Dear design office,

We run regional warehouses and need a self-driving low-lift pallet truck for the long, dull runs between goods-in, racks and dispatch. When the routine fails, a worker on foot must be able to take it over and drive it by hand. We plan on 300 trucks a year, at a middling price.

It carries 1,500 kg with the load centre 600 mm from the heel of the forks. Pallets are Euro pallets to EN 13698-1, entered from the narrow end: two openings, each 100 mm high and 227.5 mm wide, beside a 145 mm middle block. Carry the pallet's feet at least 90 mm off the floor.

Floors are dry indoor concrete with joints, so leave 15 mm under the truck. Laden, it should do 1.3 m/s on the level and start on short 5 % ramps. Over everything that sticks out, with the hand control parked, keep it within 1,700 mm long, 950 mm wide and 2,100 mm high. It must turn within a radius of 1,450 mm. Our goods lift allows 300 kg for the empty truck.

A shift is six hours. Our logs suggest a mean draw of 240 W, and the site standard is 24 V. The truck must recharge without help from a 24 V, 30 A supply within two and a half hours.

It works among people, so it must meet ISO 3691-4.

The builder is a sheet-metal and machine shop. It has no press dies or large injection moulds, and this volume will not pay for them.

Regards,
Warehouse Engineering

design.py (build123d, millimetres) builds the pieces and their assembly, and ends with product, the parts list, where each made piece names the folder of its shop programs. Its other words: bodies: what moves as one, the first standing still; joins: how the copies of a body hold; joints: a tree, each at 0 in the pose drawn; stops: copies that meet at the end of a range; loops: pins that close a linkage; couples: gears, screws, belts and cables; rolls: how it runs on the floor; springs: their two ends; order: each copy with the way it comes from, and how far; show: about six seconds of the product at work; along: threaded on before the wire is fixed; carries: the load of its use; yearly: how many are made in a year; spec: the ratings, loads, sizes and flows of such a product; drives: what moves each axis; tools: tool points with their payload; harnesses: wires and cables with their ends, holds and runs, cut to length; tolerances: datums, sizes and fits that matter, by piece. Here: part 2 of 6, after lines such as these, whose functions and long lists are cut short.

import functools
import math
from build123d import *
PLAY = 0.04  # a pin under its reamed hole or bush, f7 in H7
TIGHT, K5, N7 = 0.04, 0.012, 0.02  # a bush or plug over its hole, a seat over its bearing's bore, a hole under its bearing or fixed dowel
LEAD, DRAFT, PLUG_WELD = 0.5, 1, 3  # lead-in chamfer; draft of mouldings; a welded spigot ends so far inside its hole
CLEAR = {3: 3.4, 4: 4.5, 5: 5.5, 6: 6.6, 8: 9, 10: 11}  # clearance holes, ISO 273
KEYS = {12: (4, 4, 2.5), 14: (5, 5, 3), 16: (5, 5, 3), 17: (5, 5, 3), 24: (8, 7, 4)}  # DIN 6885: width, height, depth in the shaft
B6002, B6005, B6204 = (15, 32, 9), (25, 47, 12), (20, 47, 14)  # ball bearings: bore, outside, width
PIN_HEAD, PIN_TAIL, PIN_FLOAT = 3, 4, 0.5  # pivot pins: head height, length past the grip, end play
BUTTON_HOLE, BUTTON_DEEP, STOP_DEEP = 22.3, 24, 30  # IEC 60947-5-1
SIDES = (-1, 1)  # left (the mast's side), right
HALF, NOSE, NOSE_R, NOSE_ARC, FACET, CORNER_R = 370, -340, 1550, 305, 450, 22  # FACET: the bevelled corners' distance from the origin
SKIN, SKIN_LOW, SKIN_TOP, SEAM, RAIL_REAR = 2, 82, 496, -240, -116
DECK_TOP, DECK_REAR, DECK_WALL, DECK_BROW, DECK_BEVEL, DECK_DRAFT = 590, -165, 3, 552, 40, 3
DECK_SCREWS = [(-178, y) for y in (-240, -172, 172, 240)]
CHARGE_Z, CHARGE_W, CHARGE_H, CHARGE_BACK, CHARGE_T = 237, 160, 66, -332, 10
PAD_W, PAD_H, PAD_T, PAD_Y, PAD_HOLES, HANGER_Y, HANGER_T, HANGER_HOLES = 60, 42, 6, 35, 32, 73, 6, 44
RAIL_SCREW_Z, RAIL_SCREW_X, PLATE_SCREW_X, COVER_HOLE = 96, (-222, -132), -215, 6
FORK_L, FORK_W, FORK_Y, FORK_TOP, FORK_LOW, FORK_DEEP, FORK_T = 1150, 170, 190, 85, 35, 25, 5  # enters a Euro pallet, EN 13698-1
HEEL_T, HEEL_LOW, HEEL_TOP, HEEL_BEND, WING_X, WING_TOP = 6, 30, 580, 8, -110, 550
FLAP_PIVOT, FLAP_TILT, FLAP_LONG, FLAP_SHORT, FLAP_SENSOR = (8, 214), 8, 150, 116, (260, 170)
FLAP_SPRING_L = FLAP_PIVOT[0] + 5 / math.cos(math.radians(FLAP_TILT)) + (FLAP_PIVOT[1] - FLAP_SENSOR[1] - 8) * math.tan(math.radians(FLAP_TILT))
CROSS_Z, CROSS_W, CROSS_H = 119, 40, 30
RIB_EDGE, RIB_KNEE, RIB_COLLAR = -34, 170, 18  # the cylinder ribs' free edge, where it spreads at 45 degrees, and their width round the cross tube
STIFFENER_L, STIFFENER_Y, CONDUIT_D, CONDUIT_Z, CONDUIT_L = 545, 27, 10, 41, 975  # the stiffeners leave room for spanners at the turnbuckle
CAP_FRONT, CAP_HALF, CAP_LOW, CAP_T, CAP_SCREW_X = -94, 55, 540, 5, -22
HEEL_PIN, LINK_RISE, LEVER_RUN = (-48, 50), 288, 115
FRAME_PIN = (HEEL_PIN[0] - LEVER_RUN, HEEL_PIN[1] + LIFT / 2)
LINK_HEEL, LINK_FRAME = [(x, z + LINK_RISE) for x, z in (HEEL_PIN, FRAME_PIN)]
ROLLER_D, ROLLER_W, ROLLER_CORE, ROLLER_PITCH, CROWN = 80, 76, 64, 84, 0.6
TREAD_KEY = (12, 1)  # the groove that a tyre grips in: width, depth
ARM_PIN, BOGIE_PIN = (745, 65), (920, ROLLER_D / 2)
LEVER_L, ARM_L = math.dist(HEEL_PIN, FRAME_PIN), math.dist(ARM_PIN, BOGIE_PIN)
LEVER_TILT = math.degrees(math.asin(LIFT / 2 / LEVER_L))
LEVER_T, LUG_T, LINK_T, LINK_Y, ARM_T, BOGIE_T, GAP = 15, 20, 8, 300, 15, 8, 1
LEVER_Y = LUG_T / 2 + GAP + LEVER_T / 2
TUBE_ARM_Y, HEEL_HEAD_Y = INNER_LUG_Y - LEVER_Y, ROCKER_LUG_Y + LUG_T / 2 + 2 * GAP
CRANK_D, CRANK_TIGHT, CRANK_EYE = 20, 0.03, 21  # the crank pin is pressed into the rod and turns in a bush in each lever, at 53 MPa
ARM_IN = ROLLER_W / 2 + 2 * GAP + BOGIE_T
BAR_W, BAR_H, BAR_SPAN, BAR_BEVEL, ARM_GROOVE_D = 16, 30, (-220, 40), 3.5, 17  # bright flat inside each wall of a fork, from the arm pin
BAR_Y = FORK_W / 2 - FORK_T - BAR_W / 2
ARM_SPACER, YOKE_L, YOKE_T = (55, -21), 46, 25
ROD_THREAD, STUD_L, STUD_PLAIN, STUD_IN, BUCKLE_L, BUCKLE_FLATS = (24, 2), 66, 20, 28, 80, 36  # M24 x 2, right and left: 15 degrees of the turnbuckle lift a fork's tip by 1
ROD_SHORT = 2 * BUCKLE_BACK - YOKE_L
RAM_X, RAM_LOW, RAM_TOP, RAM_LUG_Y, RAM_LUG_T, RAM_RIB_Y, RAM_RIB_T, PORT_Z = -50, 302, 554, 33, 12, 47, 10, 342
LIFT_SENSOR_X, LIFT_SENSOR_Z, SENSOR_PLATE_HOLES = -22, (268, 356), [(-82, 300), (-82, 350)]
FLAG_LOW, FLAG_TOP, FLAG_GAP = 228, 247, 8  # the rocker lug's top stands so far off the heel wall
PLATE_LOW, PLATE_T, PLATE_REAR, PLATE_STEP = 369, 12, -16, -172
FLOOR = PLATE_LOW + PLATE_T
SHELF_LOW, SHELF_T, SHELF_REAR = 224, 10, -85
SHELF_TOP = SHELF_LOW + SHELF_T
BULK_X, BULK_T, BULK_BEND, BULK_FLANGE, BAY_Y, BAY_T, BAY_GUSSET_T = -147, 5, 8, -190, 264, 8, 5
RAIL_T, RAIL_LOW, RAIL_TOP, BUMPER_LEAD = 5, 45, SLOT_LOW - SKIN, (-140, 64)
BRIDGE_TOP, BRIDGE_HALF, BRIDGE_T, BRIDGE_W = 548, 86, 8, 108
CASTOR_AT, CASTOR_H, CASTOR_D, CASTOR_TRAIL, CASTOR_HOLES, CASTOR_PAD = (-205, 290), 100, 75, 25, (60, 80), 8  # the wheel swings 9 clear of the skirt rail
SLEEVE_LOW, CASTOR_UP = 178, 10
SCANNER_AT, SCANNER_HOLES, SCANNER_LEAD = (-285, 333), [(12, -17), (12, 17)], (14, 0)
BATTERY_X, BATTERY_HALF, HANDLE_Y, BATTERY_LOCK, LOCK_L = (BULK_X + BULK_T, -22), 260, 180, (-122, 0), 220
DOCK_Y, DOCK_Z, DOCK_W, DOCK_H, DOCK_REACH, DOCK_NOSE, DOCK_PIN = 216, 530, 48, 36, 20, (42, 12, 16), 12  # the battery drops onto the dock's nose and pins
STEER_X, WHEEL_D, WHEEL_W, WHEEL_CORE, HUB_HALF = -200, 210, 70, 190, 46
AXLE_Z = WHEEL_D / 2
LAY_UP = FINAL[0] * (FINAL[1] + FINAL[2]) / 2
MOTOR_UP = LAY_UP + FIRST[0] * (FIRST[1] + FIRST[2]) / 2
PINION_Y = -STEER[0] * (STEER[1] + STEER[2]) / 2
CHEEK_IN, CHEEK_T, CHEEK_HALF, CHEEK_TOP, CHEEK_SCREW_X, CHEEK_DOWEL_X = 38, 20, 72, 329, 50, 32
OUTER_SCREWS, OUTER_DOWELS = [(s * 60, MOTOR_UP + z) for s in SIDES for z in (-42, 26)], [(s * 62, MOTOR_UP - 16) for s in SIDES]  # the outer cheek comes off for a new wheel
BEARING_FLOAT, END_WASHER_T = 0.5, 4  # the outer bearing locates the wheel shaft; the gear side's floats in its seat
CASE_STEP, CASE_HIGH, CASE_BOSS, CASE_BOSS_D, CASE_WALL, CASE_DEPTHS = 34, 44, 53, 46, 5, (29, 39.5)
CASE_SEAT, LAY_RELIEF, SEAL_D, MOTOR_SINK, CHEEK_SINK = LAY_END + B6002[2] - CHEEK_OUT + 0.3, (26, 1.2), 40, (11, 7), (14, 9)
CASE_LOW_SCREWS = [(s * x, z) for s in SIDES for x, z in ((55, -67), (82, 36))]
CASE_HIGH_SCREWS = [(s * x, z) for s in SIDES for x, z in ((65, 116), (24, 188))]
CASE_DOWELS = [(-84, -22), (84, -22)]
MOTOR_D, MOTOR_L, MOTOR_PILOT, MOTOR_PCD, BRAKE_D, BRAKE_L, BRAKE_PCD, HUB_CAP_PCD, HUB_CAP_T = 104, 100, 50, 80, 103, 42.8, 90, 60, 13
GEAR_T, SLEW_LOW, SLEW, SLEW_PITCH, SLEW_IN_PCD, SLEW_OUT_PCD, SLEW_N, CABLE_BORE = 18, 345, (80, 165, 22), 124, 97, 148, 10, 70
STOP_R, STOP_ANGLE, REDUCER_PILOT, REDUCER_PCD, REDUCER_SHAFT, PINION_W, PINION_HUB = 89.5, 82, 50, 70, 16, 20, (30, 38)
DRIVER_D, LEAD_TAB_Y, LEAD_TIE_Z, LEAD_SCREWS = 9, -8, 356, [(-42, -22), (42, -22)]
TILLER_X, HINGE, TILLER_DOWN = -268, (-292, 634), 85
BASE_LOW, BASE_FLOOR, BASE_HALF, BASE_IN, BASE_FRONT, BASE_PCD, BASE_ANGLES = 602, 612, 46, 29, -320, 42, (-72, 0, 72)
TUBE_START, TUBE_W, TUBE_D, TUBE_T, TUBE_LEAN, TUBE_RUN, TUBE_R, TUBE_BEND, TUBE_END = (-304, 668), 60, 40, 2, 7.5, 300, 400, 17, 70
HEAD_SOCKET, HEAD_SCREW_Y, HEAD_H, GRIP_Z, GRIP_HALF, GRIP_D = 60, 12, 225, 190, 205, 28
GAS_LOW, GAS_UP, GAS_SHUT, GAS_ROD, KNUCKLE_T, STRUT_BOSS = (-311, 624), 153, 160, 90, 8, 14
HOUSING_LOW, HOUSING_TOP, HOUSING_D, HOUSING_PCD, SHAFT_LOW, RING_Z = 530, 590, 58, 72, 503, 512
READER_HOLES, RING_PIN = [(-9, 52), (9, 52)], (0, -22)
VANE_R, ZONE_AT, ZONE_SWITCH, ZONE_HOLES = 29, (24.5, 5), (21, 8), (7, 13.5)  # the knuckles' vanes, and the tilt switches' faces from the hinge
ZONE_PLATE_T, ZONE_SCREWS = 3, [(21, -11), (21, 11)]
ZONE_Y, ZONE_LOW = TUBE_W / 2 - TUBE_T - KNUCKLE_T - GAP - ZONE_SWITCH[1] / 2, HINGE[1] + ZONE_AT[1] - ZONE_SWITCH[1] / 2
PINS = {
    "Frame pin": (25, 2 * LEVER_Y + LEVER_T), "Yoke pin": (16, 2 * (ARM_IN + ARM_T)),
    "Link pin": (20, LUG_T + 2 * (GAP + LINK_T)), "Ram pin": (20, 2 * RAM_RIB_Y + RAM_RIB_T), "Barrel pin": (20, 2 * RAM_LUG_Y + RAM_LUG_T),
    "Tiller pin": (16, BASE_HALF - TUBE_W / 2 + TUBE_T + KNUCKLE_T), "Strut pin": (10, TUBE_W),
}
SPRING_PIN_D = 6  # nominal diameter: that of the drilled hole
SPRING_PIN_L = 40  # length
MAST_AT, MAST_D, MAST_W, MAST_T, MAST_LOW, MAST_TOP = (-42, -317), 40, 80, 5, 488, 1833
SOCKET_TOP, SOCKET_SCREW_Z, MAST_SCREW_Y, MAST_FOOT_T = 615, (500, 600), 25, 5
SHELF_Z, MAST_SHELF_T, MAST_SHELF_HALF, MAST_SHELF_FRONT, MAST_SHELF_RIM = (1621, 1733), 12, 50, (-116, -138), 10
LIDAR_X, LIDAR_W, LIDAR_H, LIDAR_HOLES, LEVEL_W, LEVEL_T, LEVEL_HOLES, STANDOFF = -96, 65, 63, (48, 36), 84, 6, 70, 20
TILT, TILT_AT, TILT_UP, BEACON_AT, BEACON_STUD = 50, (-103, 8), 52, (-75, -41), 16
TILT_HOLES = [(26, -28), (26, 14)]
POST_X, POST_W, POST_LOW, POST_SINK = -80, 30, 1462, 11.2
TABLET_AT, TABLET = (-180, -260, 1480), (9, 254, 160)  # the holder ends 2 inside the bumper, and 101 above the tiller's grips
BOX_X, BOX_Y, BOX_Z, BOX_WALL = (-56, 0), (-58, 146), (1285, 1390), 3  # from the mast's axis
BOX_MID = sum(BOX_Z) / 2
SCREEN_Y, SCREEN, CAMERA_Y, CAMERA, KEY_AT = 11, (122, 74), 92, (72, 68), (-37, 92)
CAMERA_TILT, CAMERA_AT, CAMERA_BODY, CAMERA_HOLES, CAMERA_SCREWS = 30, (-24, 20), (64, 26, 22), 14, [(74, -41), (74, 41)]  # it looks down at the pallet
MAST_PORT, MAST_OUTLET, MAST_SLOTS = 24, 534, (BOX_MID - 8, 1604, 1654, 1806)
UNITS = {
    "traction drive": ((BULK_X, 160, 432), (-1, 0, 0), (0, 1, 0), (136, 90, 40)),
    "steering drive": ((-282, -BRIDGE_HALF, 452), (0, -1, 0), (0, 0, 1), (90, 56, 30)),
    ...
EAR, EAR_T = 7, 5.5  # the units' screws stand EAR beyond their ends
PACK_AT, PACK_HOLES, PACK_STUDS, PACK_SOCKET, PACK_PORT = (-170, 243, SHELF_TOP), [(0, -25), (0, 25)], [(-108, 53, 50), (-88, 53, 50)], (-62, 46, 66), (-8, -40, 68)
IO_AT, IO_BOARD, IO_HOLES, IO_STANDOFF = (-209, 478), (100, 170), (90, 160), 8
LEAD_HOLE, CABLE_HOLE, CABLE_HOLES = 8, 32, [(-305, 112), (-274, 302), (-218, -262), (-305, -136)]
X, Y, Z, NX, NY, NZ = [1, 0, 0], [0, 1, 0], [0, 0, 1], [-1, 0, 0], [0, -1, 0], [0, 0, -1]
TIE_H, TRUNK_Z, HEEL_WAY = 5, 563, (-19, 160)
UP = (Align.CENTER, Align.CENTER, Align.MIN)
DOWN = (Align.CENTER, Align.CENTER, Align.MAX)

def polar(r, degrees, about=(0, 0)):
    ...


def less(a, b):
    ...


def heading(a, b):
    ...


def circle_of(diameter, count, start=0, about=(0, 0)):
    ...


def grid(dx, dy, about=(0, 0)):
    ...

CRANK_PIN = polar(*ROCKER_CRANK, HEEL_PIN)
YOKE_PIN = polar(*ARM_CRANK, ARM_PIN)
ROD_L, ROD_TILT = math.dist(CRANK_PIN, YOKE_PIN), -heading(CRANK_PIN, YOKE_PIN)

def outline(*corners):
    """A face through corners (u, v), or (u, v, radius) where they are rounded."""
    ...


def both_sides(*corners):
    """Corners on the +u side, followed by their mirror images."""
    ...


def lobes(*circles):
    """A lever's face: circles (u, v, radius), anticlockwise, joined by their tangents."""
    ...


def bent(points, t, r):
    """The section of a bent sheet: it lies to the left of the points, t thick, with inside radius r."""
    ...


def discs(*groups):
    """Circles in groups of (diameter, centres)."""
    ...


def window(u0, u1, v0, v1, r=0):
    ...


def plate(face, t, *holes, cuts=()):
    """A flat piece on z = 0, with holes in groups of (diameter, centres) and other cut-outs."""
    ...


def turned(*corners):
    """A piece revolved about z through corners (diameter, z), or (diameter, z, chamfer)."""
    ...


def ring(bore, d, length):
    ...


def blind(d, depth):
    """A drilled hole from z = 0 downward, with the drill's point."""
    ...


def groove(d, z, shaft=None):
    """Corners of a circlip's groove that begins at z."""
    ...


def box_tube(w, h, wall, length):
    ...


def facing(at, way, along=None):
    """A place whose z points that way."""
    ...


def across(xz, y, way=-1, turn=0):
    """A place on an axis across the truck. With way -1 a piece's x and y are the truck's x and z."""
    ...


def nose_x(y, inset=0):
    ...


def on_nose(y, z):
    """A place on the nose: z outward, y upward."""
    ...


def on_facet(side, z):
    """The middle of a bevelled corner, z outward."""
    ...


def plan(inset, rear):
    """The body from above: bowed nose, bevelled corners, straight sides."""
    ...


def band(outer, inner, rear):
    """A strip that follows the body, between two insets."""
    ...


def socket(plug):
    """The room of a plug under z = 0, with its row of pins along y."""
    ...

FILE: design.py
def make_flap_lug():
    return plate(outline((-FLAP_PIVOT[0], -18), (7, -9, 6), (7, 9, 6), (-FLAP_PIVOT[0], 18)), 5, (6 - N7, [(0, 0)]))


def cap_corners():
    return [(RAM_X - 16, CAP_HALF), (CAP_FRONT, CAP_HALF - 28), (CAP_FRONT, 28 - CAP_HALF), (RAM_X - 16, -CAP_HALF)]


def make_cap_top():
    face = outline((-HEEL_T - 1, CAP_HALF), *[(*c, 4) for c in cap_corners()], (-HEEL_T - 1, -CAP_HALF))
    return plate(face, CAP_T, (CLEAR[5], [(CAP_SCREW_X, s * RAM_RIB_Y) for s in SIDES]), (12, [(RAM_X, 0)]))


def make_cap_skirt():
    first, *middle, last = cap_corners()
    return plate(bent([polar(11, 225, first), *middle, polar(11, 135, last)], SKIN, SKIN), HEEL_TOP - CAP_T - CAP_LOW)


# Tiller


def tiller_base_casting():
    """About the swivel axis, on its underside: a floor, a horseshoe wall that rises to two ears, lugs for the gas spring and bosses for the tilt switches."""
    hinge, gas = [less(p, (TILLER_X, BASE_LOW)) for p in (HINGE, GAS_LOW)]
    front, floor = BASE_FRONT - TILLER_X, BASE_FLOOR - BASE_LOW
    with BuildPart() as base:
        with BuildSketch():
            add(outline((0, BASE_HALF), (front, BASE_HALF, 8), (front, -BASE_HALF, 8), (0, -BASE_HALF)))
            Circle(BASE_HALF)
        extrude(amount=60)
        crown = outline((front - 1, 0), (BASE_HALF + 1, 0), (BASE_HALF + 1, 26, 20), (6, hinge[1] + 22, 40), (front - 1, hinge[1] + 22, 26))
        extrude(Plane.XZ * crown, BASE_HALF + 1, both=True, mode=Mode.INTERSECT)
        with BuildSketch(Plane.XY.offset(floor)):
            add(window(front - 1, 0, -BASE_IN, BASE_IN))
            Circle(BASE_IN)
        extrude(amount=60, mode=Mode.SUBTRACT)
        lug = outline((front, floor), (gas[0] + 9, floor), (gas[0] + 9, gas[1] + 9, 8), (front, gas[1] + 9, 8))
        for y in (-5.5, 13.5):
            extrude(Plane.XZ.offset(-y) * lug, 8)
        for at in ZONE_SCREWS:
            extrude(lobes((*at, 4.5), (*polar(8, heading((0, 0), at), at), 4.5)), ZONE_LOW - ZONE_PLATE_T - BASE_LOW, (0, 0, 1))
    return base.part


def make_tiller_base():
    hinge, gas = [less(p, (TILLER_X, BASE_LOW)) for p in (HINGE, GAS_LOW)]
    with BuildPart() as base:
        add(tiller_base_casting())
        extrude(Plane.XZ * discs((18, [hinge]), (8 - N7, [gas])), BASE_HALF, both=True, mode=Mode.SUBTRACT)
        extrude(discs((20, [(0, 0)]), (CLEAR[6], [polar(BASE_PCD / 2, a) for a in BASE_ANGLES])), BASE_FLOOR - BASE_LOW, mode=Mode.SUBTRACT)
        with Locations(*[(*at, ZONE_LOW - ZONE_PLATE_T - BASE_LOW) for at in ZONE_SCREWS]):
            add(blind(3, 9), mode=Mode.SUBTRACT)
    return base.part


def tilt_switch_holes():
    return [(HINGE[0] + ZONE_AT[0] - TILLER_X + x, s * ZONE_Y) for s in SIDES for x in ZONE_HOLES]


def make_tilt_plate():
    """About the swivel axis. It carries both tilt switches, and their leads go down between its prongs.."""
    half = ZONE_Y + ZONE_SWITCH[1] / 2
    face = outline(*[(x, y, r) for y, x, r in both_sides((7, 18, 4), (10, 3, 1), (half, 3, 1), (half, 19, 2), (10, 26, 2))])
    return plate(face, ZONE_PLATE_T, (3, tilt_switch_holes()), (CLEAR[3], ZONE_SCREWS))


def make_tiller_tube():
    """From its foot along z, bending toward -x."""
    with BuildPart() as tube:
        with BuildLine(Plane.XZ) as path:
            Line((0, 0), (0, TUBE_RUN))
            bend = CenterArc((-TUBE_R, TUBE_RUN), TUBE_R, 0, TUBE_BEND)
            PolarLine(bend @ 1, TUBE_END, 90 + TUBE_BEND)
        with BuildSketch():
            RectangleRounded(TUBE_D, TUBE_W, 8)
            RectangleRounded(TUBE_D - 2 * TUBE_T, TUBE_W - 2 * TUBE_T, 8 - TUBE_T, mode=Mode.SUBTRACT)
        sweep(path=path.wire())
        head_screw = polar(TUBE_END - HEAD_SOCKET / 2, 90 + TUBE_BEND, polar(TUBE_R, TUBE_BEND, (-TUBE_R, TUBE_RUN)))
        extrude(Plane.XZ * discs((STRUT_BOSS, [(0, GAS_UP)])), TUBE_W, both=True, mode=Mode.SUBTRACT)
        with Locations(Pos(head_screw[0], 0, head_screw[1]) * Rot(0, 90 - TUBE_BEND, 0)):
            with GridLocations(0, 2 * HEAD_SCREW_Y, 1, 2):
                Cylinder(CLEAR[4] / 2, TUBE_D, align=UP, mode=Mode.SUBTRACT)
    return tube.part


def make_head_nut_plate():
    return plate(window(-20, 20, -10, 10, 3), 4, (4, [(s * HEAD_SCREW_Y, 0) for s in SIDES]))  # inside the tube's end


def make_strut_boss():
    length, d = TUBE_W / 2 - 5.5, STRUT_BOSS - PLAY
    return turned((10, 0), (d, 0, 1), (d, length, 1), (10, length))  # a pair centres the gas spring's eye


def make_tiller_knuckle():
    """About the hinge. Its heel meets the base's floor when upright, its chin when right down. The heel is a vane that covers a tilt switch from 12 to 73 degrees."""
    start, drop = less(TUBE_START, HINGE), HINGE[1] - BASE_FLOOR
    in_tube = lambda u, v: polar(v, 90 - TUBE_LEAN, polar(u, -TUBE_LEAN, start))
    chin = lambda run: polar(run, 180 - TILLER_DOWN, polar(drop, 270 - TILLER_DOWN))
    face = outline((12, -drop), (17, -drop), (17, 10, 12), in_tube(12, -3), in_tube(12, 40), in_tube(-12, 40), in_tube(-12, -1), chin(28), chin(16), (-12, -16, 14), (8, -16))
    vane = discs((2 * VANE_R, [(0, 0)])) & window(12, VANE_R + 1, -drop, 0)
    return plate(face + vane, KNUCKLE_T, (16, [(0, 0)]))


def head_section(z, depth, width, r):
    return Pos(0, 0, z) * window(-depth / 2, depth / 2, -width / 2, width / 2, r).face()


def make_tiller_head():
    """From its neck along z; the keys face +x."""
    reach = GRIP_HALF - GRIP_D / 2
    with BuildPart() as loop:
        with BuildLine(Plane.YZ) as path:
            FilletPolyline((20, GRIP_Z), (reach + 14, GRIP_Z), (reach - 24, 56), (20, 26), radius=58)
        with BuildSketch(Plane(path.wire() @ 0, z_dir=path.wire() % 0)):
            Circle(GRIP_D / 2)
        sweep(path=path.wire())
        with BuildPart() as wing:
            extrude(Plane.YZ * outline((15, 30), (128, 52, 12), (128, 82, 14), (15, 150)), 21, both=True)
            fillet(wing.edges().filter_by(Axis.X, reverse=True), 6)
    with BuildPart() as head:
        loft([head_section(*row) for row in ((0, 50, 72, 12), (60, 62, 104, 18), (140, 72, 98, 18), (HEAD_H, 78, 84, 14))])
        add(loop.part)
        add(mirror(loop.part, Plane.XZ, mode=Mode.PRIVATE))
        for s in SIDES:  # seats of the throttles
            extrude(Plane.XZ.offset(-s * 58) * discs((84, [(0, GRIP_Z)])), 16, both=True, mode=Mode.SUBTRACT)
        extrude(Plane.XZ * discs((10, [(0, GRIP_Z)])), 80, both=True, mode=Mode.SUBTRACT)
        extrude(head_section(0, TUBE_D + 0.4, TUBE_W + 0.4, 8), HEAD_SOCKET, mode=Mode.SUBTRACT)
        add(facing((0, 0, HEAD_SOCKET), NZ) * socket("JST PH 8"), mode=Mode.SUBTRACT)
        with Locations(*[facing((TUBE_D / 2 + 4, s * HEAD_SCREW_Y, HEAD_SOCKET / 2), (1, 0, 0)) for s in SIDES]):
            Cylinder(CLEAR[4] / 2, 10, mode=Mode.SUBTRACT)
            Cylinder(4.5, 12, align=UP, mode=Mode.SUBTRACT)
    return head.part


def make_belly_button():
    with BuildPart() as button:
        extrude(Plane.XZ * outline((-46, -14), (-40, -14), (-40, 0), (40, 0), (40, 26, 12), (-8, 32, 60), (-46, 18, 18)), 41, both=True)
        fillet([e for e in button.edges().filter_by(Axis.Y, reverse=True) if e.center().Z > 3 or e.center().X < -45], 4)
    return button.part


def make_throttle():
    with BuildPart() as throttle:
        for s in SIDES:
            extrude(Plane.XZ.offset(-s * 58) * outline((0, -44, 12), (42, 26, 12), (-42, 26, 12)), 15.5, both=True)
        fillet(throttle.edges().filter_by(Axis.Y, reverse=True), 5)
        Cylinder(4.9, 158, rotation=(90, 0, 0))
    return throttle.part


def make_lift_key():
    with BuildPart() as key:
        extrude(window(-24, 24, -13, 13, 8), 6)
        fillet(key.edges().group_by(Axis.Z)[-1], 3)
    return key.part


# Mast; its pieces are drawn about its axis


def mast_screws(heights):
    return [(s * MAST_SCREW_Y, z - MAST_LOW) for z in heights for s in SIDES]


def make_mast():
    with BuildPart() as mast:
        add(box_tube(MAST_D, MAST_W, MAST_T, MAST_TOP - MAST_LOW))
        with BuildSketch(Plane.YZ):
            add(discs((5, mast_screws((*SOCKET_SCREW_Z, BOX_MID - 30, BOX_MID + 30)))))
            add(discs((8, mast_dowels())))
            add(discs((MAST_PORT, [(0, z - MAST_LOW) for z in MAST_SLOTS] + mast_outlets())))
        extrude(amount=-MAST_D, mode=Mode.SUBTRACT)
        extrude(Plane.YZ * discs((5, mast_screws([z + MAST_SHELF_T / 2 for z in SHELF_Z]))), MAST_D, mode=Mode.SUBTRACT)
    return mast.part


def mast_outlets():
    return [(s * 16, MAST_OUTLET - MAST_LOW) for s in SIDES]


def mast_dowels():
    return [(0, z - MAST_LOW) for z in SOCKET_SCREW_Z]


def make_mast_socket():
    with BuildPart() as socket:
        add(box_tube(MAST_D + 10, MAST_W + 10, 4, SOCKET_TOP - MAST_LOW))
        extrude(Plane.YZ * discs((CLEAR[5], mast_screws(SOCKET_SCREW_Z)), (8 - N7, mast_dowels()), (MAST_PORT, mast_outlets())), -MAST_D, mode=Mode.SUBTRACT)
    return socket.part


def make_mast_foot():
    x, y = MAST_D / 2 + 8, MAST_W / 2 + 5
    return plate(outline((-x, y), (-x, -y - 3, 10), (x, -y - 3, 10), (x, y)), MAST_FOOT_T, (12, [(0, 0)]))  # the mast stands on it, and the hole drains it


def make_mast_plug():
    x, y = [(size + TIGHT) / 2 - MAST_T for size in (MAST_D, MAST_W)]
    with BuildPart() as plug:
        extrude(window(-MAST_D / 2, MAST_D / 2, -MAST_W / 2, MAST_W / 2, 2 * MAST_T), 5)
        fillet(plug.edges().group_by(Axis.Z)[-1], 3)
        extrude(window(1.5 - x, x - 1.5, 1.5 - y, y - 1.5, MAST_T - 1.5), -12)
        for z in (-4, -8, -12):  # ribs, as they lie in the tube
            extrude(Pos(0, 0, z) * window(-x, x, -y, y, MAST_T), 1.5)
    return plug.part


def mast_shelf(front, *holes):
    rear = MAST_D / 2 + MAST_SHELF_RIM
    with BuildPart() as shelf:
        add(plate(window(front, rear, -MAST_SHELF_HALF, MAST_SHELF_HALF, 10), MAST_SHELF_T, *holes,
                  cuts=[window(-MAST_D / 2 - 0.6, MAST_D / 2, -MAST_W / 2 - 0.4, MAST_W / 2 + 0.4, 2 * MAST_T)]))
        extrude(Plane.YZ * discs((CLEAR[5], [(s * MAST_SCREW_Y, MAST_SHELF_T / 2) for s in SIDES])), rear, mode=Mode.SUBTRACT)
    return shelf.part


def make_upper_shelf():
    return mast_shelf(MAST_SHELF_FRONT[1], (5, grid(LEVEL_HOLES, LEVEL_HOLES, (LIDAR_X, 0))))


def make_lower_shelf():
    with BuildPart() as shelf:
        add(mast_shelf(MAST_SHELF_FRONT[0], (CLEAR[5], [(TILT_AT[0] + x, TILT_AT[1] + y) for x, y in TILT_HOLES]), (8, [BEACON_AT])))
        with Locations(*[(POST_X, s * 7, MAST_SHELF_T) for s in SIDES]):
            CounterSinkHole(CLEAR[5] / 2, POST_SINK / 2, counter_sink_angle=90)
    return shelf.part


def make_levelling_plate():
    return plate(window(-LEVEL_W / 2, LEVEL_W / 2, -LEVEL_W / 2, LEVEL_W / 2, 6), LEVEL_T, (CLEAR[5], grid(LEVEL_HOLES, LEVEL_HOLES)), (CLEAR[3], grid(*LIDAR_HOLES)))


def tilted_seat():
    x, z = polar(TILT_UP, TILT)
    return Pos(x, 0, z) * Rot(0, -TILT, 0)


def make_lidar_bracket():
    with BuildPart() as bracket:
        extrude(Plane.XZ * bent([polar(TILT_UP + 34, TILT), (0, 0), (36, 0)], 3, 4), LIDAR_W / 2, both=True)
        extrude(discs((CLEAR[5], TILT_HOLES)), 3, mode=Mode.SUBTRACT)
        extrude(tilted_seat() * discs((CLEAR[3], grid(*LIDAR_HOLES))), -3, mode=Mode.SUBTRACT)
    return bracket.part


def make_tablet_post():
    length = SHELF_Z[0] - POST_LOW
    with BuildPart() as post:
        Box(POST_W, POST_W, length, align=UP)
        with Locations(*[(0, s * 7, length) for s in SIDES]):
            add(blind(5, 12), mode=Mode.SUBTRACT)
        extrude(Plane.YZ * discs((CLEAR[5], [(0, TABLET_AT[2] - POST_LOW + s * 9) for s in SIDES])), POST_W, both=True, mode=Mode.SUBTRACT)
    return post.part


def box_corners():
    return grid(BOX_Y[1] - BOX_Y[0] - 11, BOX_Z[1] - BOX_Z[0] - 11, (sum(BOX_Y) / 2, 0))


def box_body(inset):
    """The display box as a solid, inset from its outer skin; it wraps the mast's front and inner side."""
    half, step, side = (BOX_Z[1] - BOX_Z[0]) / 2 - inset, -MAST_D / 2 - inset, MAST_W / 2 + 0.5 + inset
    with BuildPart(mode=Mode.PRIVATE) as body:
        extrude(Plane.YZ.offset(BOX_X[0]) * window(BOX_Y[0] + inset, BOX_Y[1] - inset, -half, half, 8 - inset), BOX_X[1] - BOX_X[0] - inset, (1, 0, 0), taper=DRAFT)
        extrude(outline((step, -MAST_W), (MAST_D, -MAST_W), polar(MAST_D, DRAFT, (step, side)), (step, side)), half, both=True, mode=Mode.SUBTRACT)
    return body.part


def box_seats():
    """Where the key switch and the mode button sit, with their ways outward."""
    lean = (KEY_AT[0] - BOX_X[0]) * math.tan(math.radians(DRAFT))
    return ((*KEY_AT, BOX_Z[0] - BOX_MID + lean), NZ), ((KEY_AT[0], BOX_Y[1] - lean, 0), Y)


def make_display_box():
    """Open toward the tiller."""
    with BuildPart() as box:
        add(box_body(0))
        add(box_body(BOX_WALL), mode=Mode.SUBTRACT)
        for y, z in box_corners():  # bosses, grown into the corners
            deep = (BOX_X[1] if y > 0 else -MAST_D / 2) - BOX_X[0] - 1
            with Locations(facing((BOX_X[0], y, z), X)):
                Cone(2.7, 2.7 + 0.01 * deep, deep, align=UP)
        extrude(Plane.YZ.offset(BOX_X[0]) * discs((2.3, box_corners())), 10, mode=Mode.SUBTRACT)
        with BuildSketch(Plane.YZ):
            add(window(CAMERA_Y - CAMERA[0] / 2 + 5, CAMERA_Y + CAMERA[0] / 2 - 5, 5 - CAMERA[1] / 2, CAMERA[1] / 2 - 5, 4))
            add(discs((CLEAR[3], CAMERA_SCREWS), (CLEAR[5], grid(2 * MAST_SCREW_Y, 60)), (MAST_PORT, [(0, MAST_SLOTS[0] - BOX_MID)])))
        extrude(amount=-MAST_D / 2 - BOX_WALL, mode=Mode.SUBTRACT)
        with Locations(*[facing(*seat) for seat in box_seats()]):
            Cylinder(BUTTON_HOLE / 2, 2 * BOX_WALL + 2, mode=Mode.SUBTRACT)
    return box.part


def make_camera_bracket():
    """Its flange lies inside the box's wall, and its leg carries the camera by one end."""
    wall, y = BOX_X[1] - BOX_WALL, CAMERA_Y - CAMERA_BODY[0] / 2 - 3
    with BuildPart() as bracket:
        extrude(bent([(wall - 36, y), (wall, y), (wall, y + 23)], 3, 3), 46, both=True)
        extrude(Plane.XZ * window(-60, wall - 14, -60, 4, 4), -CAMERA_Y, mode=Mode.SUBTRACT)
        extrude(Plane.XZ * discs((CLEAR[3], circle_of(CAMERA_HOLES, 2, 90 - CAMERA_TILT, CAMERA_AT))), -CAMERA_Y, mode=Mode.SUBTRACT)
        extrude(Plane.YZ * (discs((3, CAMERA_SCREWS)) + window(y + 14, CAMERA_Y, -32, 32, 4)), wall - 3, (1, 0, 0), mode=Mode.SUBTRACT)
    return bracket.part


def make_camera_window():
    return block(*CAMERA, SKIN, 4)


def make_display_face():
    half = (BOX_Z[1] - BOX_Z[0]) / 2
    screen = window(SCREEN_Y - SCREEN[0] / 2 - 0.3, SCREEN_Y + SCREEN[0] / 2 + 0.3, -SCREEN[1] / 2 - 0.3, SCREEN[1] / 2 + 0.3, 3)
    return plate(window(*BOX_Y, -half, half, 8), SKIN, (CLEAR[3], box_corners()), (CLEAR[4], [(SCREEN_Y, s * 43) for s in SIDES]), (14, [(118, 22)]), cuts=[screen])


# Carriage and lift linkage. Plates that stand along the truck are drawn in its x and z


def make_fork_stiffener():
    return plate(outline(*both_sides((20, 0), (20, 20), (16, 20), (16, 4))), STIFFENER_L)


def make_fork_conduit():
    return ring(CONDUIT_D - 3, CONDUIT_D, CONDUIT_L)


def make_pivot_bar():
    """Along z from the arm pin. It leads the pin's 16 kN into the fork's wall and top. One bevel clears the bend, the other takes a flush weld."""
    with BuildPart() as bar:
        with BuildSketch(Plane.XY.offset(BAR_SPAN[0])) as section:
            Rectangle(BAR_W, BAR_H)
            chamfer(section.vertices().group_by(Axis.Y)[-1], BAR_BEVEL)
        extrude(amount=BAR_SPAN[1] - BAR_SPAN[0])
        extrude(Plane.YZ * discs((20, [(0, 0)])), BAR_W, both=True, mode=Mode.SUBTRACT)
        extrude(Plane.XZ * discs((5, [(0, 0)])), BAR_H, mode=Mode.SUBTRACT)
    return bar.part


def make_cross_tube():
    return box_tube(CROSS_W, CROSS_H, 4, 2 * LINK_Y - LUG_T)


def cable_way():
    """A notch against the heel wall, above the cross tube."""
    return window(HEEL_WAY[0], 0, HEEL_WAY[1] - 8, HEEL_WAY[1] + 12, 6)


def tube_notch():
    """A notch against the heel wall, round the cross tube."""
    return window(-HEEL_T - CROSS_W, 10 - HEEL_T, CROSS_Z - CROSS_H / 2, CROSS_Z + CROSS_H / 2 + 0.4, 8)


def heel_lug(*top):
    """It carries the heel pin's bush, and is notched for the cross tube."""
    (x, z), back = HEEL_PIN, -HEEL_T
    return plate(outline((back, HEEL_LOW), *top, (x - 26, z - 26, 24), (x + 12, z - 26, 20)), LUG_T, (28, [HEEL_PIN]), cuts=[tube_notch(), cable_way()])


def make_rocker_lug():
    """Its top works the lift switches, and is stepped back so that the weld ends well below the heel cover's screw."""
    back, flag = -HEEL_T, -HEEL_T - FLAG_GAP
    return heel_lug((back, FLAG_LOW), (flag, FLAG_LOW, 6), (flag, FLAG_TOP), (back - 28, FLAG_TOP, 5), (HEEL_PIN[0] - 26, 145, 40))


def make_inner_lug():
    return heel_lug((-HEEL_T, CROSS_Z + 5), (HEEL_PIN[0] - 14, CROSS_Z + 5, 5), (HEEL_PIN[0] - 26, 85, 40))


def make_link_rib():
    (x, z), back = LINK_HEEL, -HEEL_T
    return plate(outline((back, 80), (back, z + 21), (x - 21, z + 21, 20), (x - 21, z - 22, 30), (x, z - 70, 30), (x, 80, 15)), LUG_T, (23, [LINK_HEEL]))


def make_cylinder_rib():
    """Its foot is welded round the cross tube, and leads the ram's moment into all the tube's walls."""
    back, low, top = -HEEL_T, CROSS_Z - CROSS_H / 2 - RIB_COLLAR, HEEL_TOP - CAP_T
    front = back - CROSS_W - RIB_COLLAR
    foot = (RIB_EDGE, RIB_KNEE, 40), (front, RIB_KNEE + front - RIB_EDGE, 20), (front, low, 20), (back, low)
    face = outline((back, top), (RAM_X - 18, top, 6), (RAM_X - 18, RAM_TOP - 22, 20), (RIB_EDGE, 420, 60), *foot)
    with BuildPart() as rib:
        add(plate(face, RAM_RIB_T, (20, [(RAM_X, RAM_TOP)]), cuts=[tube_notch(), cable_way()]))
        with Locations(facing((CAP_SCREW_X, top, RAM_RIB_T / 2), (0, 1, 0))):
            add(blind(5, 12), mode=Mode.SUBTRACT)
    return rib.part


def make_rocker_lever():
    frame, crank = less(FRAME_PIN, HEEL_PIN), less(CRANK_PIN, HEEL_PIN)
    return plate(lobes((0, 0, 26), (*crank, CRANK_EYE), (*frame, 24)), LEVER_T, (25, [(0, 0), frame]), (23, [crank]))


def make_tube_arm():
    """It ties the tube to the levers round the inner lug, and is cross-pinned to the heel pin."""
    with BuildPart() as arm:
        add(plate(lobes((0, 0, 24), (*polar(LEVER_L / 2, 180 - LEVER_TILT), 16)), LEVER_T, (25, [(0, 0)])))
        extrude(Plane.XZ * discs((SPRING_PIN_D, [(0, LEVER_T / 2)])), SPRING_PIN_L, both=True, mode=Mode.SUBTRACT)
    return arm.part


def make_rocker_tube():
    return ring(26, 35, 2 * TUBE_ARM_Y - LEVER_T)


def make_lever_spacer():
    return plate(discs((22, [(0, 0)])), LUG_T + 2 * GAP)


def make_upper_link():
    return plate(lobes((0, 0, 18), (LEVER_L, 0, 18)), LINK_T, (20, [(0, 0), (LEVER_L, 0)]))


def k_butt(x, way):
    """Corners of an end that is bevelled from both sides, to be welded through."""
    return [(x - way * back, way * y) for back, y in ((10, -12), (0, -2), (0, 2), (10, 12))]


def make_pull_rod():
    """From its eye along x. The neck dips between the rocker's pin and the fork's top."""
    end = ROD_L - ROD_SHORT
    face = outline((-18, -16.5, 18), (9, -16.5, 14), (32, -36, 25), *k_butt(end, 1), (36, 1.5, 30), (8, 19, 16), (-18, 19, 17))
    return plate(face, LUG_T, (CRANK_D, [(0, 0)]))


def make_turnbuckle():
    """About its middle. The right-hand thread is above, the left-hand one below."""
    with BuildPart() as buckle:
        add(Pos(0, 0, -BUCKLE_L / 2) * hexagon(BUCKLE_FLATS, BUCKLE_L, ROD_THREAD[0]))
    return buckle.part


def make_rod_stud():
    """The thread runs out on the shank, with no undercut."""
    d = ROD_THREAD[0]
    return turned((0, 0), (d, 0, LEAD), (d, STUD_L, 1.5), (0, STUD_L))


def make_yoke_stud():
    """Its thread is left-handed; a wider chamfer tells it from the rod's."""
    d = ROD_THREAD[0]
    return turned((0, 0), (d, 0, LEAD), (d, STUD_L, 2.5), (0, STUD_L))


def make_rod_yoke():
    half = ARM_IN - GAP
    with BuildPart() as yoke:
        extrude(outline((16, half, 3), (16, -half, 3), (-16, -half, 5), *k_butt(-YOKE_L, -1)[::-1], (-16, half, 5)), YOKE_T / 2, both=True)
        extrude(Plane.XZ * discs((18, [(0, 0)])), half, both=True, mode=Mode.SUBTRACT)
    return yoke.part


def make_roller_arm():
    yoke, bogie = less(YOKE_PIN, ARM_PIN), less(BOGIE_PIN, ARM_PIN)
    under_fork = outline((-3, 24), (19, 12, 15), (bogie[0] - 10, bogie[1] + 21), (bogie[0] - 10, 24))
    sole = window(-30, bogie[0] + 30, yoke[1] - 30, yoke[1] - 13)
    return plate(lobes((0, 0, 19.5), (*yoke, 18), (*bogie, 19)), ARM_T, (23, [(0, 0), bogie]), (16, [yoke]), (CLEAR[8], [ARM_SPACER]), cuts=[under_fork, sole])


def make_arm_spacer():
    with BuildPart() as spacer:
        add(turned((0, -ARM_IN), (22, -ARM_IN, LEAD), (22, ARM_IN, LEAD), (0, ARM_IN)))
        with Locations(*[facing((0, 0, s * ARM_IN), (0, 0, s)) for s in SIDES]):
            add(blind(8, 22), mode=Mode.SUBTRACT)
    return spacer.part


def make_bogie_plate():
    half = ROLLER_PITCH / 2
    with BuildPart() as side:
        add(plate(lobes((-half, 0, 17), (half, 0, 17)), BOGIE_T, (16, [(-half, 0), (0, 0), (half, 0)])))
        with Locations(*[facing((s * half, 0, BOGIE_T / 2), (s, 0, 0)) for s in SIDES]):
            Cylinder(2, 18, align=UP, mode=Mode.SUBTRACT)
    return side.part


def make_bogie_stub():
    return turned((0, PLUG_WELD - BOGIE_T), (16 - PLAY, PLUG_WELD - BOGIE_T, LEAD), (16 - PLAY, 0), (20 - PLAY, 0), (20 - PLAY, GAP + ARM_T, 1), (0, GAP + ARM_T))


def make_roller_axle():
    half, spigot = ROLLER_W / 2 + GAP, 16 - PLAY
    return turned((0, -half - BOGIE_T), (spigot, -half - BOGIE_T, LEAD), (spigot, -half), (20, -half, LEAD), (20, half, LEAD), (spigot, half), (spigot, half + BOGIE_T, LEAD), (0, half + BOGIE_T))


def tread_key(core):
    """Corners of the groove round a core, upward."""
    half, root = TREAD_KEY[0] / 2, core - 2 * TREAD_KEY[1]
    return (core, -half), (root, -half), (root, half), (core, half)


def make_roller_core():
    half, seat, wide = ROLLER_W / 2, B6204[1] - N7, B6204[2]
    return turned((seat, -half, LEAD), (ROLLER_CORE, -half, LEAD), *tread_key(ROLLER_CORE), (ROLLER_CORE, half, LEAD),
                  (seat, half, LEAD), (seat, half - wide), (41, half - wide), (41, wide - half), (seat, wide - half))


def tread(core, d, w, edge):
    """Bonded onto its primed core; the crown gives the mould its draft."""
    side = d - w * math.tan(math.radians(CROWN))
    return turned((core, -w / 2), (side, -w / 2, edge), (d, 0), (side, w / 2, edge), (core, w / 2), *tread_key(core)[::-1])


def make_roller_tyre():
    return tread(ROLLER_CORE, ROLLER_D, ROLLER_W, 3)


def pivot_pin(d, grip, stock=0):
    """A headed pin with a circlip's groove; the head bears on z = 0."""
    shaft, head, end = d - PLAY + stock, d + (6 if d > 12 else 4), grip + PIN_FLOAT + PIN_TAIL
    return turned((0, -PIN_HEAD), (head, -PIN_HEAD, LEAD), (head, 0), (shaft, 0), *groove(d, grip + PIN_FLOAT, shaft), (shaft, end, 1 + stock / 2), (0, end))


def make_frame_pin():
    return pivot_pin(*PINS["Frame pin"])


def heel_pin_blank(stock=0):
    shaft, end = 25 - PLAY + stock, HEEL_HEAD_Y - TUBE_ARM_Y + LEVER_T / 2 + 2
    return turned((0, -PIN_HEAD), (31, -PIN_HEAD, LEAD), (31, 0), (shaft, 0), (shaft, end, 1 + stock / 2), (0, end))


def make_heel_pin():
    """A spring pin through its inner end holds it to the rocker, and its head stands clear of the lug. A puller draws it by the M8."""
    with BuildPart() as pin:
        add(heel_pin_blank())
        add(facing((0, 0, -PIN_HEAD), NZ) * blind(8, 18), mode=Mode.SUBTRACT)
        extrude(Plane.XZ * discs((SPRING_PIN_D, [(0, HEEL_HEAD_Y - TUBE_ARM_Y)])), SPRING_PIN_L, both=True, mode=Mode.SUBTRACT)
    return pin.part


def crank_pin_seats():
    """Diameter, from, to: a journal on each side of the rod's seat."""
    half = LEVER_Y + LEVER_T / 2 - 0.5
    return (CRANK_D - PLAY, -half, -LUG_T / 2), (CRANK_D + CRANK_TIGHT, -LUG_T / 2, LUG_T / 2), (CRANK_D - PLAY, LUG_T / 2, half)


def make_crank_pin():
    """The carriage's lugs also stand before both its ends over the whole lift."""
    _, (seat, *_), (journal, step, half) = crank_pin_seats()
    return turned(*both_ends([(0, half), (journal, half, 1), (journal, step), (seat, step)]))


def make_yoke_pin():
    return pivot_pin(*PINS["Yoke pin"])


def make_link_pin():
    return pivot_pin(*PINS["Link pin"])


def make_ram_pin():
    return pivot_pin(*PINS["Ram pin"])


def make_barrel_pin():
    return pivot_pin(*PINS["Barrel pin"])


def make_tiller_pin():
    return pivot_pin(*PINS["Tiller pin"])


def make_strut_pin():
    return pivot_pin(*PINS["Strut pin"])


def make_arm_pin(stock=0):
    """The set screw's tip stands in a groove; with one at each end the pin goes in either way round."""
    shaft, half = 20 - PLAY + stock, FORK_W / 2
    grooves = [(d, s * BAR_Y + z) for s in SIDES for d, z in ((shaft, -3), (ARM_GROOVE_D, -3), (ARM_GROOVE_D, 3), (shaft, 3))]
    return turned((0, -half), (shaft, -half, 1 + stock / 2), *grooves, (shaft, half, 1 + stock / 2), (0, half))


# Drive frame


def unit_place(name):
    return facing(*UNITS[name][:3])


def unit_screws(name):
    return [unit_place(name) * Pos(s * (UNITS[name][3][0] / 2 + EAR), 0, EAR_T) for s in SIDES]


def unit_holes(names, axes):
    return [tuple(tuple(place.position)[k] for k in axes) for name in names for place in unit_screws(name)]

def make_main_plate():
    """The steering motor has room in its hole to set the backlash."""
    axis, motor = (STEER_X, 0), (STEER_X, PINION_Y)
    edge = [(HALF + 5, 0), (HALF + 5, PLATE_STEP), (BAY_Y + BAY_T + 4, PLATE_STEP, 4), (BAY_Y + BAY_T + 4, PLATE_REAR, 4), (56, PLATE_REAR, 4), (56, -38, 4), (27, -38, 3), (27, RAM_X - 30, 24)]
    rear = outline(*[(c[1], c[0], *c[2:]) for c in both_sides(*edge)])
    holes = ((SLEW[0], [axis]), (8, [BATTERY_LOCK]), (CLEAR[5], circle_of(SLEW_IN_PCD, SLEW_N, 18, axis)),
             (REDUCER_PILOT + 0.6, [motor]), (5, circle_of(REDUCER_PCD, 4, 45, motor)), (10 - N7, [polar(STOP_R, s * STOP_ANGLE, axis) for s in SIDES]), (12, [polar(STOP_R, 180, axis)]),
             (4, unit_holes([n for n, u in UNITS.items() if u[0][2] == FLOOR], (0, 1))), (CABLE_HOLE, CABLE_HOLES))
    with BuildPart() as main:
        add(plate(plan(SKIN, -10) - rear, PLATE_T, *holes))
        with Locations(*cover_screw_places(PLATE_T / 2, [PLATE_SCREW_X])):
            add(blind(5, SKIN + 11), mode=Mode.SUBTRACT)
    return main.part


def make_frame_cheek():
    (x, z), toe = FRAME_PIN, nose_x(FORK_Y + LUG_T / 2, SKIN + RAIL_T)
    face = outline((-66, PLATE_LOW), (-295, PLATE_LOW), (-295, 205, 15), (-240, 190, 15), (-240, RAIL_TOP, 6), (toe, RAIL_TOP), (toe, z - 27), (x + 19, z - 27, 27), (-76, 268, 40), (-66, 285, 20))
    return plate(face, LUG_T, (28, [FRAME_PIN]), (6, SENSOR_PLATE_HOLES), cuts=[window(-255, -135, 268, 335, 20)])


def scanner_place(side):
    return Pos(SCANNER_AT[0], side * SCANNER_AT[1], SHELF_LOW) * Rot(0, 0, -45 * side)


def make_corner_shelf():
    """Drawn for the right side, and turned over for the left."""
    spot = lambda p: tuple((scanner_place(1) * Pos(*p)).position)[:2]
    others = [(x, -y) for x, y in unit_holes(("computer", "network switch"), (0, 1))]
    return plate(plan(SKIN + 3, 0) & window(NOSE, SHELF_REAR, FORK_Y + LUG_T / 2, HALF - 9, 3), SHELF_T, (40.3, [CASTOR_AT]), (CLEAR[4], [spot(p) for p in SCANNER_HOLES]),
                 (14, [spot(SCANNER_LEAD)]), (4, others), (CLEAR[8], [(PACK_AT[0] + x, PACK_AT[1] + y) for x, y in PACK_HOLES]))


def make_castor_sleeve():
    return turned((28, 0, LEAD), (40, 0, 1), (40, SHELF_TOP - SLEEVE_LOW, 1), (28, SHELF_TOP - SLEEVE_LOW, LEAD))


def make_castor_post():
    """Its shoulder ends the spring's travel."""
    top, stop, shaft = SHELF_TOP - CASTOR_H - CASTOR_PAD, SLEEVE_LOW - CASTOR_H - CASTOR_PAD - CASTOR_UP, 25 - PLAY
    return turned((0, PLUG_WELD - CASTOR_PAD), (shaft, PLUG_WELD - CASTOR_PAD, LEAD), (shaft, 0), (30, 0), (30, stop, LEAD), (shaft, stop), *groove(25, top, shaft), (shaft, top + 5, 1), (0, top + 5))


def make_castor_pad():
    inner = FORK_Y + LUG_T / 2 + 0.5 - CASTOR_AT[1]
    face = outline((44, 52, 6), (-44, 52, 6), (-44, -52, 10), (-62, inner, 3), (-4, inner, 3), (8, -52, 10), (44, -52, 6))
    return plate(face, CASTOR_PAD, (25, [(0, 0)]), (8, grid(*CASTOR_HOLES)))


def make_castor_spring():
    return ring(32, 40, SLEEVE_LOW - CASTOR_H - CASTOR_PAD)


def cover_screw_places(z, xs):
    return [on_facet(s, z) for s in SIDES] + [across((x, z), s * HALF, s) for s in SIDES for x in xs]


def make_skirt_rail():
    with BuildPart() as rail:
        extrude(Pos(0, 0, RAIL_LOW) * band(SKIN, SKIN + RAIL_T, RAIL_REAR), RAIL_TOP - RAIL_LOW, (0, 0, 1))
        with Locations(*cover_screw_places(RAIL_SCREW_Z, RAIL_SCREW_X)):
            Cylinder(2.5, 20, mode=Mode.SUBTRACT)
        with Locations(on_nose(*BUMPER_LEAD)):
            Cylinder(LEAD_HOLE / 2, 20, mode=Mode.SUBTRACT)
    return rail.part


def make_cylinder_lug():
    face = outline((-38, PLATE_LOW), (-94, PLATE_LOW), (-94, 335, 15), (RAM_X - 22, 312, 15), (RAM_X - 22, RAM_LOW - 22, 21), (RAM_X + 22, RAM_LOW - 22, 21), (RAM_X + 26, 355, 10))
    return plate(face, RAM_LUG_T, (20, [(RAM_X, RAM_LOW)]), (28, [(RAM_X, PORT_Z)]))


def make_link_lug():
    x, z = LINK_FRAME
    return plate(outline((x - 34, FLOOR), (x + 18, FLOOR, 14), (x + 18, z + 18, 17), (x - 14, z + 18, 17)), LUG_T, (23, [LINK_FRAME]))


def make_bulkhead():
    top = DECK_TOP - DECK_WALL
    with BuildPart() as wall:
        extrude(Plane.XZ * bent([(BULK_X + BULK_T, FLOOR), (BULK_X + BULK_T, top), (BULK_FLANGE, top)], BULK_T, BULK_BEND), BAY_Y, both=True)
        with BuildSketch(Plane.XY.offset(top)):
            add(discs((5, DECK_SCREWS)))
            add(window(BULK_FLANGE - 10, DECK_REAR - 2, PINION_Y - 34, PINION_Y + 34, 5))  # the steering motor comes down here
        extrude(amount=-BULK_T, mode=Mode.SUBTRACT)
        extrude(Plane.YZ * window(-46, 46, top - BULK_T - BULK_BEND - 1, top + 10), BULK_FLANGE, mode=Mode.SUBTRACT)  # a driver reaches the slewing bearing's screws
        with BuildSketch(Plane.YZ.offset(BULK_X)):
            add(Pos(DOCK_Y, DOCK_Z) * window(-DOCK_W / 2 - 1, DOCK_W / 2 + 1, -DOCK_H / 2 - 1, DOCK_H / 2 + DOCK_PIN + 1, 2))
            add(window(-30, 30, FLOOR - 10, FLOOR + 14, 4))
            add(discs((4, unit_holes(["traction drive", "battery dock"], (1, 2))), (3, io_holes(IO_AT))))
        extrude(amount=BULK_T, mode=Mode.SUBTRACT)
    return wall.part


def make_bay_wall():
    return plate(outline((BULK_X - 3, FLOOR), (PLATE_REAR, FLOOR), (PLATE_REAR, DECK_TOP - 3), (BULK_X - 3, DECK_TOP - 3, 4)), BAY_T)


def make_bay_gusset():
    """It braces the bay wall, and with it the mast, sideways, and keeps the battery from the heel wall."""
    high = DECK_TOP - 3 - FLOOR
    return plate(outline((0, 0), (150, 0), (150, 20, 10), (30, high, 10), (0, high)), BAY_GUSSET_T)


def make_tiller_bridge():
    half = BRIDGE_W / 2
    section = bent([(BRIDGE_HALF, FLOOR), (BRIDGE_HALF, BRIDGE_TOP), (-BRIDGE_HALF, BRIDGE_TOP), (-BRIDGE_HALF, FLOOR)], BRIDGE_T, 2 * BRIDGE_T)
    with BuildPart() as bridge:
        extrude(Plane.YZ * section, half, both=True)
        extrude(Plane.XZ * outline((18, FLOOR), (half, FLOOR), (half, BRIDGE_TOP - 36), (18, BRIDGE_TOP - 50, 10)), BRIDGE_HALF, both=True, mode=Mode.SUBTRACT)
        extrude(Plane.XZ * discs((4, [(x - TILLER_X, z) for x, z in unit_holes(["steering drive"], (0, 2))])), BRIDGE_HALF, mode=Mode.SUBTRACT)
        extrude(Pos(0, 0, BRIDGE_TOP) * discs((HOUSING_D + 0.4, [(0, 0)]), (5, circle_of(HOUSING_PCD, 4, 45)), (CLEAR[4], READER_HOLES)), -BRIDGE_T, mode=Mode.SUBTRACT)
        extrude(Pos(0, 0, BRIDGE_TOP) * discs((DRIVER_D, circle_of(SLEW_IN_PCD, SLEW_N, 18, (STEER_X - TILLER_X, 0)))), -BRIDGE_T, mode=Mode.SUBTRACT)
    return bridge.part


def make_charging_hanger():
    return plate(outline((-10, -32, 4), (10, -32, 4), (10, PLATE_LOW - CHARGE_Z), (-10, PLATE_LOW - CHARGE_Z)), HANGER_T, (CLEAR[5], [(0, s * HANGER_HOLES / 2) for s in SIDES]))


def make_sensor_plate():
    return plate(outline((-94, 288, 5), (-60, 288, 5), (-40, 257, 5), (-10, 257, 4), (-10, 367, 4), (-36, 367, 3), (-36, 326, 5), (-64, 326, 5), (-64, 362, 4), (-94, 362, 5)), 5,
                 (CLEAR[6], SENSOR_PLATE_HOLES), (12, [(LIFT_SENSOR_X, z) for z in LIFT_SENSOR_Z]))


def make_flap_spring():
    return ring(14, 16, FLAP_SPRING_L)


# Drive unit. Cheeks and case are drawn about the wheel's axle


def first_stage(inset):
    return lobes((0, LAY_UP, 68 - inset), (0, MOTOR_UP, 32 - inset))


def case_outline(inset):
    return lobes((0, 0, 85 - inset), (0, LAY_UP, 68 - inset), (0, MOTOR_UP, 32 - inset), (0, LAY_UP, 68 - inset))


def hung_plate(face, *holes):
    """A plate whose top edge is screwed and dowelled to the steering gear."""
    with BuildPart(mode=Mode.PRIVATE) as cheek:
        add(plate(face, CHEEK_T, *holes))
        for x, d, depth in ((CHEEK_SCREW_X, 8, 21), (CHEEK_DOWEL_X, 6, 11)):
            with Locations(*[facing((s * x, CHEEK_TOP - AXLE_Z, CHEEK_T / 2), (0, 1, 0)) for s in SIDES]):
                add(blind(d, depth), mode=Mode.SUBTRACT)
    return cheek.part


def make_gear_cheek():
    """z = 0 is the side toward the wheel. The outer rings slide in their seats; a mandrel backs the layshaft's bearing through the capped hole."""
    top = CHEEK_TOP - AXLE_Z
    face = outline(*both_sides((50, -85, 30), (93, -40, 30), (93, 45, 40), (CHEEK_HALF, 165, 40), (CHEEK_HALF, top)))
    with BuildPart() as cheek:
        add(hung_plate(face, (SEAL_D, [(0, 0)]), (LAY_RELIEF[0], [(0, LAY_UP)]), (MOTOR_PILOT, [(0, MOTOR_UP)]), (6, CASE_LOW_SCREWS + CASE_HIGH_SCREWS + CASE_DOWELS)))
        with Locations((0, 0, CHEEK_T)):
            Cylinder(B6005[1] / 2, B6005[2] + BEARING_FLOAT, align=DOWN, mode=Mode.SUBTRACT)
        with Locations((0, LAY_UP, CHEEK_T)):
            Cylinder(B6002[1] / 2, B6002[2], align=DOWN, mode=Mode.SUBTRACT)
        with Locations(*[(*p, CHEEK_T) for p in circle_of(MOTOR_PCD, 4, 0, (0, MOTOR_UP))]):
            CounterBoreHole(CLEAR[6] / 2, MOTOR_SINK[0] / 2, MOTOR_SINK[1])
    return cheek.part


def make_cheek_hanger():
    """An arch over the motor. It ends above the wheel, and the brake's leads pass its notch."""
    top, low = CHEEK_TOP - AXLE_Z, WHEEL_D / 2 + 3
    arch = discs((MOTOR_D + 2, [(0, MOTOR_UP)]), (22, [(0, top + 6)])) + window(-42, 42, 0, MOTOR_UP)
    return hung_plate(outline(*both_sides((CHEEK_HALF, low, 6), (CHEEK_HALF, top))) - arch, (8, OUTER_SCREWS), (6, OUTER_DOWELS))


def make_outer_cheek():
    """z = 0 is the side toward the wheel. It is open at the top, and slides off over the brake."""
    top = MOTOR_UP + 40
    face = outline(*both_sides((42, -42, 40), (CHEEK_HALF, 105, 60), (CHEEK_HALF, top, 8))) - discs((MOTOR_D + 2, [(0, MOTOR_UP)])) - window(-42, 42, MOTOR_UP, top + 1)
    with BuildPart() as cheek:
        add(plate(face, CHEEK_T, (SEAL_D, [(0, 0)]), (5, circle_of(HUB_CAP_PCD, 3, 90)), (CLEAR[8], OUTER_SCREWS), (6, OUTER_DOWELS)))
        with Locations((0, 0, CHEEK_T)):
            Cylinder((B6005[1] - N7) / 2, B6005[2], align=DOWN, mode=Mode.SUBTRACT)
    return cheek.part


def case_rim():
    """The case's outline, with the screws' ears blended in."""
    with BuildSketch(mode=Mode.PRIVATE) as rim:
        add(case_outline(0))
        add(discs((16, CASE_LOW_SCREWS + CASE_HIGH_SCREWS + CASE_DOWELS)))
        offset(amount=10)
        offset(amount=-10)
    return rim.sketch


def case_step():
    return outline(*both_sides((125, -115), (125, 126), (40, 21, 50)))


def make_gear_case():
    """It is packed with grease; its joint face and the motor's flange take liquid sealant."""
    with BuildPart() as case:
        extrude(case_rim(), CASE_HIGH, (0, 0, 1))
        extrude(Pos(0, 0, CASE_STEP) * case_step(), CASE_HIGH, mode=Mode.SUBTRACT)
        extrude(discs((CASE_BOSS_D, [(0, LAY_UP)])), CASE_BOSS)
        for room, depth in zip((case_outline(CASE_WALL), first_stage(CASE_WALL)), CASE_DEPTHS):
            extrude(room, depth, (0, 0, 1), mode=Mode.SUBTRACT)
        extrude(discs((B6002[1], [(0, LAY_UP)])), CASE_SEAT, mode=Mode.SUBTRACT)
        extrude(discs((LAY_RELIEF[0], [(0, LAY_UP)])), CASE_SEAT + LAY_RELIEF[1], mode=Mode.SUBTRACT)
        extrude(discs((CLEAR[6], CASE_LOW_SCREWS + CASE_HIGH_SCREWS), (6, CASE_DOWELS)), CASE_BOSS, mode=Mode.SUBTRACT)
    return case.part


def make_hub_cap():
    with BuildPart() as cap:
        add(turned((42, 0, LEAD), (72, 0, LEAD), (72, HUB_CAP_T, 1), (0, HUB_CAP_T), (0, HUB_CAP_T - 3), (42, HUB_CAP_T - 3)))
        extrude(discs((CLEAR[5], circle_of(HUB_CAP_PCD, 3, 90))), HUB_CAP_T, mode=Mode.SUBTRACT)
    return cap.part


def keyed(shaft, *seats):
    """The shaft with key seats (diameter, middle, length) on +x."""
    with BuildPart(mode=Mode.PRIVATE) as piece:
        add(shaft)
        for d, z, length in seats:
            w, h, sunk = KEYS[d]
            with BuildSketch(Plane.YZ.offset(d / 2 - sunk)):
                with Locations((0, z)):
                    SlotOverall(length, w, rotation=90)
            extrude(amount=h, mode=Mode.SUBTRACT)
    return piece.part
